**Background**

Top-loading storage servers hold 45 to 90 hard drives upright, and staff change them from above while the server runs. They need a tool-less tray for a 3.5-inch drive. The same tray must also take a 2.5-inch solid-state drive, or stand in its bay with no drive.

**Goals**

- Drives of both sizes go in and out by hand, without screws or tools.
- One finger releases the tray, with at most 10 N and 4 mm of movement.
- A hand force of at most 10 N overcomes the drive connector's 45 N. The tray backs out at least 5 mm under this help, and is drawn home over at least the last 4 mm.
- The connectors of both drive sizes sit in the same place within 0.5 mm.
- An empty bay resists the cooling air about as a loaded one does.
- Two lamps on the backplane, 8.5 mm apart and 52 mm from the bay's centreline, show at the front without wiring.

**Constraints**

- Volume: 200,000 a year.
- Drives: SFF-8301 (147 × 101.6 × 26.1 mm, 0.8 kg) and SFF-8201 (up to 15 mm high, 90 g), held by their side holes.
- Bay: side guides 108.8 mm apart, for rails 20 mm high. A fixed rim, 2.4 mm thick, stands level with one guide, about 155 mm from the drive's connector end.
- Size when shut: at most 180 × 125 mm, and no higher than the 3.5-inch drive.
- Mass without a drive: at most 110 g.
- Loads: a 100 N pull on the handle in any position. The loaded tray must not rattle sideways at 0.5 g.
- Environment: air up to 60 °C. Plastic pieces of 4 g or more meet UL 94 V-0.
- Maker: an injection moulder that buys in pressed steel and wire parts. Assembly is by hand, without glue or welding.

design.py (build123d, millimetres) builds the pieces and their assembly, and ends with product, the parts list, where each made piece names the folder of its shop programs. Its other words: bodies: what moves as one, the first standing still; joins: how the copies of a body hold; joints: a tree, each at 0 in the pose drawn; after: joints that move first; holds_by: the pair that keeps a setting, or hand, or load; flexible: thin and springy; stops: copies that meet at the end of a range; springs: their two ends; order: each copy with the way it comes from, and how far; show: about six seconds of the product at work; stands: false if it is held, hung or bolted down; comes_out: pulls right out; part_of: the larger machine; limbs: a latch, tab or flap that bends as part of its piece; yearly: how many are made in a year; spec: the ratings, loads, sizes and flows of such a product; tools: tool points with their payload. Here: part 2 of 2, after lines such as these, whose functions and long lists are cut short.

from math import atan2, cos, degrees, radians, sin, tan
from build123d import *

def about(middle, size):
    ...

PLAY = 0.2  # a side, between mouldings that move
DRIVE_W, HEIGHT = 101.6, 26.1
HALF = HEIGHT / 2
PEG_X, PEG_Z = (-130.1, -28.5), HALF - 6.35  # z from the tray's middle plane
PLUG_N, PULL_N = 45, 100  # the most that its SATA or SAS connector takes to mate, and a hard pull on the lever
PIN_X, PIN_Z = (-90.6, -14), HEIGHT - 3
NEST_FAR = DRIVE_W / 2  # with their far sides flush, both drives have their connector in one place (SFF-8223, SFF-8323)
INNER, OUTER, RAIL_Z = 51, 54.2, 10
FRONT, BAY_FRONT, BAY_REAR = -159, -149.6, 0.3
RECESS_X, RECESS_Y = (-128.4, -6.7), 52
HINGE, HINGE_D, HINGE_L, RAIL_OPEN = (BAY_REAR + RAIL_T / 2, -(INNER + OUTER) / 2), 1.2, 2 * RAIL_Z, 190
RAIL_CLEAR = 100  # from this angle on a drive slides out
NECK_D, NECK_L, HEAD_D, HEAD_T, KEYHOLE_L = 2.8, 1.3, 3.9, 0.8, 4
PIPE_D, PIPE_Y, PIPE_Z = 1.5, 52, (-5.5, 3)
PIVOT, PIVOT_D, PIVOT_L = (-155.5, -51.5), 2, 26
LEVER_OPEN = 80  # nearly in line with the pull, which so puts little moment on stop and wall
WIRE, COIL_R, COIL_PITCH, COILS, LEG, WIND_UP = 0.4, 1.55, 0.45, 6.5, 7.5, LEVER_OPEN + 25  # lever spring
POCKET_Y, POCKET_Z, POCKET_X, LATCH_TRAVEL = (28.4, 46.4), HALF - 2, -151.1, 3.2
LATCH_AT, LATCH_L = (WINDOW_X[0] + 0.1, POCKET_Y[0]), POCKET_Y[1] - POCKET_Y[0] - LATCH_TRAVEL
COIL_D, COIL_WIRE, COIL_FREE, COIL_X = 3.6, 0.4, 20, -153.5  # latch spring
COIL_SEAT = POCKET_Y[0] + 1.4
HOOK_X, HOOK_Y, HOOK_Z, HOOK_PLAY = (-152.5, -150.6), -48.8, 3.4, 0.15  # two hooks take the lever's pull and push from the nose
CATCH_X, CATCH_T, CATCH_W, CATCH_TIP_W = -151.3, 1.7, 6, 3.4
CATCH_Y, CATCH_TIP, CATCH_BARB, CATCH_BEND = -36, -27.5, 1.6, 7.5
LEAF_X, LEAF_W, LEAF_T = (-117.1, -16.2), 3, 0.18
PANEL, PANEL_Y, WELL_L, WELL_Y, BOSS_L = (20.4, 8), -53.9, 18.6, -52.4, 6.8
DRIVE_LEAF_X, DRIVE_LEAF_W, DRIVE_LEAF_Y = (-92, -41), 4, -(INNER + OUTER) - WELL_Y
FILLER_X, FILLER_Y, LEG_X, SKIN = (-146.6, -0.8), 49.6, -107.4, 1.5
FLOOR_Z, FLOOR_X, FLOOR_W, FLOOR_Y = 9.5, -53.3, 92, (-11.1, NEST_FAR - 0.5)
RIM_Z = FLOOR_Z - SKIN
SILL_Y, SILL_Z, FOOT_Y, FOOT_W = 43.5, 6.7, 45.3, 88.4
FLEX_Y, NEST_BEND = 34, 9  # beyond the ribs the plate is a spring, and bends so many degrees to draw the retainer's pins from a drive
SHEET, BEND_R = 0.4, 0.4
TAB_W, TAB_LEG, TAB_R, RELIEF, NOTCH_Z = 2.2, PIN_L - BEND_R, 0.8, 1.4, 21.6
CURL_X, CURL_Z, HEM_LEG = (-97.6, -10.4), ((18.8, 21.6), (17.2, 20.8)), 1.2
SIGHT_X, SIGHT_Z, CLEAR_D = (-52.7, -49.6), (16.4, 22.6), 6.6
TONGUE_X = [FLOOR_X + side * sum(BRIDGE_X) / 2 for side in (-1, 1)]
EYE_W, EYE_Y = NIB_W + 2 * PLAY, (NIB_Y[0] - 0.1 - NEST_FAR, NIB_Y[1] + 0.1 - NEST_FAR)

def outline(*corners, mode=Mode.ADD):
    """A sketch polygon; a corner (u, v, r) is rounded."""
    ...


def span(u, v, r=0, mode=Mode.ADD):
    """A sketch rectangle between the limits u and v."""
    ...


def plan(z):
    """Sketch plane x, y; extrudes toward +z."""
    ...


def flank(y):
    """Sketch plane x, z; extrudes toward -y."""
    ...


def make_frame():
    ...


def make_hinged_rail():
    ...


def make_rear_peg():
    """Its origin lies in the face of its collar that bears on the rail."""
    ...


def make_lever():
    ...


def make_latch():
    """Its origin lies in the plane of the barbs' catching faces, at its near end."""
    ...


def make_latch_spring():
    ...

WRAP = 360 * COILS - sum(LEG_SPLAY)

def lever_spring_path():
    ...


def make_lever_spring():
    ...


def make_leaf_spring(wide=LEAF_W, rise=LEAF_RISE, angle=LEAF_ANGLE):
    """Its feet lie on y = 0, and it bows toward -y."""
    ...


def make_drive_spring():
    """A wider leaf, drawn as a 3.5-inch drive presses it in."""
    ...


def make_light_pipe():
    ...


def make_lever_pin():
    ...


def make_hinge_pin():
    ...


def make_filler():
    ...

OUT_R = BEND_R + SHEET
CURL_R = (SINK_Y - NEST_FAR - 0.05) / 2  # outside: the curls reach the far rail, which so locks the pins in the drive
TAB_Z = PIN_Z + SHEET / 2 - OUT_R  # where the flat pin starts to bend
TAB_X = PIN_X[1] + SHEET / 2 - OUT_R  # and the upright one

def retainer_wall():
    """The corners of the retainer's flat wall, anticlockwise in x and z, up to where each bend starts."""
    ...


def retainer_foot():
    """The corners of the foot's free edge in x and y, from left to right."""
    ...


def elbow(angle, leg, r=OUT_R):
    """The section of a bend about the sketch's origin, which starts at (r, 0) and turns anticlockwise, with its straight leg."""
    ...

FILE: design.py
def make_retainer():
    with BuildPart() as retainer:
        with BuildSketch(flank(SHEET)):
            outline(*retainer_wall())
            span(SIGHT_X, SIGHT_Z, 0.3, Mode.SUBTRACT)
            with Locations((PEG_X[1], HALF + PEG_Z)):  # the far rail's peg passes through
                Circle(CLEAR_D / 2, mode=Mode.SUBTRACT)
        extrude(amount=SHEET)

        # Bends: (centre, the way to the wall, the way on), section, width
        (f0, f1), (left, right) = about(FLOOR_X, FOOT_W), CURL_Z
        for centre, out, on, section, wide in (
            ((FLOOR_X, -BEND_R, RIM_Z + OUT_R), (0, 1, 0), (0, 0, -1), elbow(90, 0.5), FOOT_W),
            ((PIN_X[0], -BEND_R, TAB_Z), (0, 1, 0), (0, 0, 1), elbow(90, TAB_LEG), TAB_W),
            ((TAB_X, -BEND_R, PIN_Z), (0, 1, 0), (1, 0, 0), elbow(90, TAB_LEG), TAB_W),
            ((CURL_X[0] + CURL_R, CURL_R, sum(left) / 2), (0, -1, 0), (-1, 0, 0), elbow(90, CURL_R, CURL_R), left[1] - left[0]),
            ((CURL_X[1] - CURL_R, CURL_R, sum(right) / 2), (0, -1, 0), (1, 0, 0), elbow(180, HEM_LEG, CURL_R), right[1] - right[0]),
        ):
            with BuildSketch(Plane(centre, x_dir=out, z_dir=Vector(out).cross(Vector(on)))):
                add(section)
            extrude(amount=wide / 2, both=True)
        fillet(retainer.edges().group_by(Axis.Y)[0].filter_by(Axis.X).sort_by(Axis.X)[-2:], TAB_R)  # the upright pin's nose

        # Foot, with the eyes that the filler's nibs snap into
        with BuildSketch(plan(RIM_Z)):
            outline((f0, -BEND_R - 0.5), *retainer_foot(), (f1, -BEND_R - 0.5))
            for x in TONGUE_X:
                span(about(x, EYE_W), EYE_Y, 0.3, Mode.SUBTRACT)
        extrude(amount=SHEET)
    return retainer.part


MID = Pos(0, 0, HALF)
LEVER_SPRING_AT = Vector(*PIVOT, HALF - COIL_PITCH * WRAP / 720)

if __name__ == "__main__":
    leaf, drive_leaf, pipe = make_leaf_spring(), make_drive_spring(), make_light_pipe()
    assembly = Compound(children=[
        MID * make_frame(),  # Frame-1
        MID * make_hinged_rail(),  # Hinged rail-1
        Pos(*HINGE, HALF) * make_hinge_pin(),  # Hinge pin-1
        Pos(*PIVOT, HALF) * make_lever(),  # Lever-1
        Pos(*PIVOT, HALF) * make_lever_pin(),  # Lever pin-1
        Pos(LEVER_SPRING_AT) * make_lever_spring(),  # Lever spring-1
        Pos(*LATCH_AT, HALF) * make_latch(),  # Latch-1
        Location((COIL_X, COIL_SEAT, HALF), (-90, 0, 0)) * make_latch_spring(),  # Latch spring-1
        *[Pos(x, WELL_Y, HALF) * leaf for x in LEAF_X],  # Leaf spring
        *[Location((x, DRIVE_LEAF_Y, HALF), (0, 0, 180)) * drive_leaf for x in DRIVE_LEAF_X],  # Drive spring
        *[Pos(FRONT, PIPE_Y, HALF + z) * pipe for z in PIPE_Z],  # Light pipe
        Pos(PEG_X[1], RECESS_Y, HALF + PEG_Z) * make_rear_peg(),  # Rear peg-1
        make_filler(),  # Filler-1
        Pos(0, NEST_FAR, 0) * make_retainer(),  # Retainer-1
    ])

leg_on_lever, _, leg_on_frame = lever_spring_path()
product = {
    "name": "Tool-less 3.5-inch drive tray with 2.5-inch adapter",
    "yearly": 200000,
    "part_of": "top-loading storage server",
    "stands": False,
    "pieces": {
        "Frame": {"folder": "frame", "material": "PC-ABS V0", "finish": "#34343a plastic"},
        "Hinged rail": {"folder": "hinged_rail", "material": "PC-ABS V0", "finish": "#34343a plastic"},
        "Lever": {"folder": "lever", "material": "PBT-GF30 V0", "finish": "#4a4a55 plastic"},
        "Latch": {"folder": "latch", "material": "acetal (POM)", "finish": "#6a2a3a plastic"},
        "Filler": {"folder": "filler", "material": "PC-ABS V0", "finish": "#1e2020 plastic"},
        "Rear peg": {"folder": "rear_peg", "material": "PC-ABS V0", "finish": "#1e2020 plastic"},
        "Light pipe": {"folder": "light_pipe", "material": "PC V0", "finish": "clear"},
        "Retainer": {"folder": "retainer", "material": "stainless steel 304", "finish": "stainless steel"},
        "Leaf spring": {"folder": "leaf_spring", "material": "stainless spring steel 301", "finish": "stainless steel", "flexible": True},
        "Drive spring": {"folder": "drive_spring", "material": "stainless spring steel 301", "finish": "stainless steel", "flexible": True},
        "Lever spring": {"folder": "lever_spring", "material": "stainless spring steel 301", "finish": "stainless steel"},
        "Latch spring": {"folder": "latch_spring", "material": "stainless spring steel 301", "finish": "stainless steel"},
        "Lever pin": {"folder": "lever_pin", "material": "stainless steel 304", "finish": "stainless steel"},
        "Hinge pin": {"folder": "hinge_pin", "material": "stainless steel 304", "finish": "stainless steel"},
    },
    "bodies": {
        "frame": ["Frame-1"],
        "lever": ["Lever-1"],
        "latch": ["Latch-1"],
        "rail": ["Hinged rail-1", "Leaf spring-1", "Leaf spring-2", "Drive spring-1", "Drive spring-2"],
        "filler": ["Filler-1", "Retainer-1"],
    },
    "joins": [
        ["Lever pin-1", "Frame-1", "press"],
        ["Hinge pin-1", "Frame-1", "press"],
        *[[f"Light pipe-{n}", "Frame-1", "snap"] for n in (1, 2)],  # the lens is also tight in its seat, which springs the barb home
        *[[f"Leaf spring-{n}", "Hinged rail-1", "snap"] for n in (1, 2)],
        *[[f"Drive spring-{n}", "Hinged rail-1", "snap"] for n in (1, 2)],
        ["Retainer-1", "Filler-1", "snap"],
        ["Rear peg-1", "Frame-1", "snap"],  # with the filler out, a fingertip slides it to the keyhole's wide end, where it lifts out
        ["Latch-1", "Frame-1", "snap"],  # its barbs snap into the windows, and slide there
    ],

    "joints": [
        {"name": "latch", "type": "slide", "on": "frame", "moves": "latch", "at": [COIL_X, COIL_SEAT, HALF], "axis": [0, 1, 0], "range": [0, LATCH_TRAVEL]},
        {"name": "lever", "type": "hinge", "on": "frame", "moves": "lever", "at": [*PIVOT, HALF], "axis": [0, 0, 1], "range": [0, LEVER_OPEN],
         "after": {"latch": LATCH_TRAVEL}, "holds_by": ["Latch-1", "Lever-1"]},
        {"name": "rail", "type": "hinge", "on": "frame", "moves": "rail", "at": [*HINGE, HALF], "axis": [0, 0, 1], "range": [0, RAIL_OPEN],
         "after": {"latch": LATCH_TRAVEL, "lever": LEVER_OPEN, "catch": CATCH_BEND}, "holds_by": ["Hinged rail-1", "Frame-1"]},  # the catch, which the open lever bares, is pressed for the first 8 degrees only
        {"name": "filler", "type": "slide", "on": "frame", "moves": "filler", "at": [PEG_X[0], INNER, HALF + PEG_Z], "axis": [0, -1, 0], "range": [0, 2 * OUTER],
         "after": {"catch": CATCH_BEND, "rail": RAIL_CLEAR}, "comes_out": True},
    ],
    "limbs": [{"name": "catch", "of": "Hinged rail-1", "box": [[CATCH_X - 3, 0.3 - INNER, PLAY - HOOK_Z], [CATCH_X + 2, CATCH_TIP + 1, HOOK_Z - PLAY]],
               "at": [CATCH_X + CATCH_T / 2, -INNER, 0], "axis": [0, 0, -1], "range": [0, CATCH_BEND]},
              {"name": "nest", "of": "Filler-1", "with": ["Retainer-1"], "box": [[LEG_X + 2, FLEX_Y, 0], [0, OUTER + 1, FLOOR_Z + 1]],  # a drive follows it, tilting 2 degrees on its near pins
               "at": [FLOOR_X, FLEX_Y, RIM_Z], "axis": [-1, 0, 0], "range": [0, NEST_BEND], "after": {"catch": CATCH_BEND, "rail": RAIL_CLEAR, "filler": 2 * OUTER}}],

    "stops": [
        {"joint": "latch", "at": 0, "between": ["Latch-1", "Frame-1"]},
        {"joint": "latch", "at": LATCH_TRAVEL, "between": ["Latch-1", "Frame-1"]},
        {"joint": "lever", "at": LEVER_OPEN, "between": ["Lever-1", "Frame-1"]},
        {"joint": "rail", "at": 0, "between": ["Hinged rail-1", "Frame-1"]},
        {"joint": "rail", "at": RAIL_OPEN, "between": ["Hinged rail-1", "Frame-1"]},
    ],
    "springs": [
        {"copy": "Latch spring-1", "from": ["latch", [COIL_X, COIL_SEAT, HALF]], "to": ["frame", [COIL_X, POCKET_Y[1], HALF]]},
        {"copy": "Lever spring-1", "from": ["lever", list(LEVER_SPRING_AT + leg_on_lever @ 0)], "to": ["frame", list(LEVER_SPRING_AT + leg_on_frame @ 1)]},
    ],
    "order": [
        {"put": ["Frame-1"]},
        {"put": ["Light pipe-1", "Light pipe-2"], "from": [-1, 0, 0], "travel": 165},
        {"put": ["Lever spring-1"], "from": [-1, 0, 0], "travel": 12},
        {"put": ["Lever-1"], "path": [[-0.75, -1.3, 0], [0, -4, 0], [-15, 0, 0]]},
        {"put": ["Lever pin-1"], "from": [0, 0, 1], "travel": 30},
        {"put": ["Latch spring-1"], "from": [-1, 0, 0], "travel": 12},
        {"put": ["Latch-1"], "from": [-1, 0, 0], "travel": 12},
        {"put": ["Rear peg-1"], "path": [[KEYHOLE_L, 0, 0], [0, -10, 0]]},
        {"group": "adapter", "steps": [{"put": ["Filler-1"]}, {"put": ["Retainer-1"], "from": [0, 1, 0], "travel": 10}]},
        {"put": ["@adapter"], "from": [0, -1, 0], "travel": 110},
        # Each leaf is pinched, and goes in one foot after the other
        {"group": "side", "steps": [{"put": ["Hinged rail-1"]}, {"put": ["Leaf spring-1", "Leaf spring-2"], "path": [[0.5, 0, 0], [0, -0.6, 0], [-1, 0, 0], [0, -6, 0]]},
                                    {"put": ["Drive spring-1", "Drive spring-2"], "path": [[0.5, 0, 0], [0, 0.6, 0], [-1, 0, 0], [0, 6, 0]]}]},
        {"put": ["@side"], "from": [0, -1, 0], "travel": 30},
        {"put": ["Hinge pin-1"], "from": [0, 0, 1], "travel": 25},
    ],
    "show": [
        {"move": {"latch": LATCH_TRAVEL}, "seconds": 0.5},
        {"move": {"lever": LEVER_OPEN}, "seconds": 0.8},
        {"move": {"latch": 0, "catch": CATCH_BEND}, "seconds": 0.3},
        {"move": {"rail": RAIL_CLEAR}, "seconds": 1},
        {"move": {"filler": 60}, "seconds": 0.8},
        {"move": {"filler": 0}, "seconds": 0.8},
        {"move": {"rail": 0}, "seconds": 1},
        {"move": {"catch": 0, "latch": LATCH_TRAVEL}, "seconds": 0.3},
        {"move": {"lever": 0}, "seconds": 0.7},
        {"move": {"latch": 0}, "seconds": 0.3},
    ],
    "spec": {
        "size": [163, 113, HEIGHT],
        "mates": [["Frame-1", "drive 3.5 bay"], ["Filler-1", "drive 2.5 bay"]],
        "grams": 93,
        "loads": [{"on": "Lever-1", "newtons": PULL_N, "way": [-1, 0, 0]},  # a pull on the shut lever
                  {"joint": "lever", "newtons": round(PULL_N * cos(radians(LEVER_OPEN)))},  # what that pull puts across the open lever, against its stop
                  *[{"on": copy, "newtons": newtons, "way": [-1, 0, 0], "at": [x, side * DRIVE_W / 2, HALF + PEG_Z]}  # plugging, on one peg of each rail; the connector lies nearer the far one
                    for copy, x, side, newtons in (("Frame-1", PEG_X[0], 1, 0.7 * PLUG_N), ("Hinged rail-1", PEG_X[1], -1, 0.3 * PLUG_N))]],
        "swap": {"pull": [-1, 0, 0], "grip": "Lever-1", "release": "latch", "tools": False},
    },
}
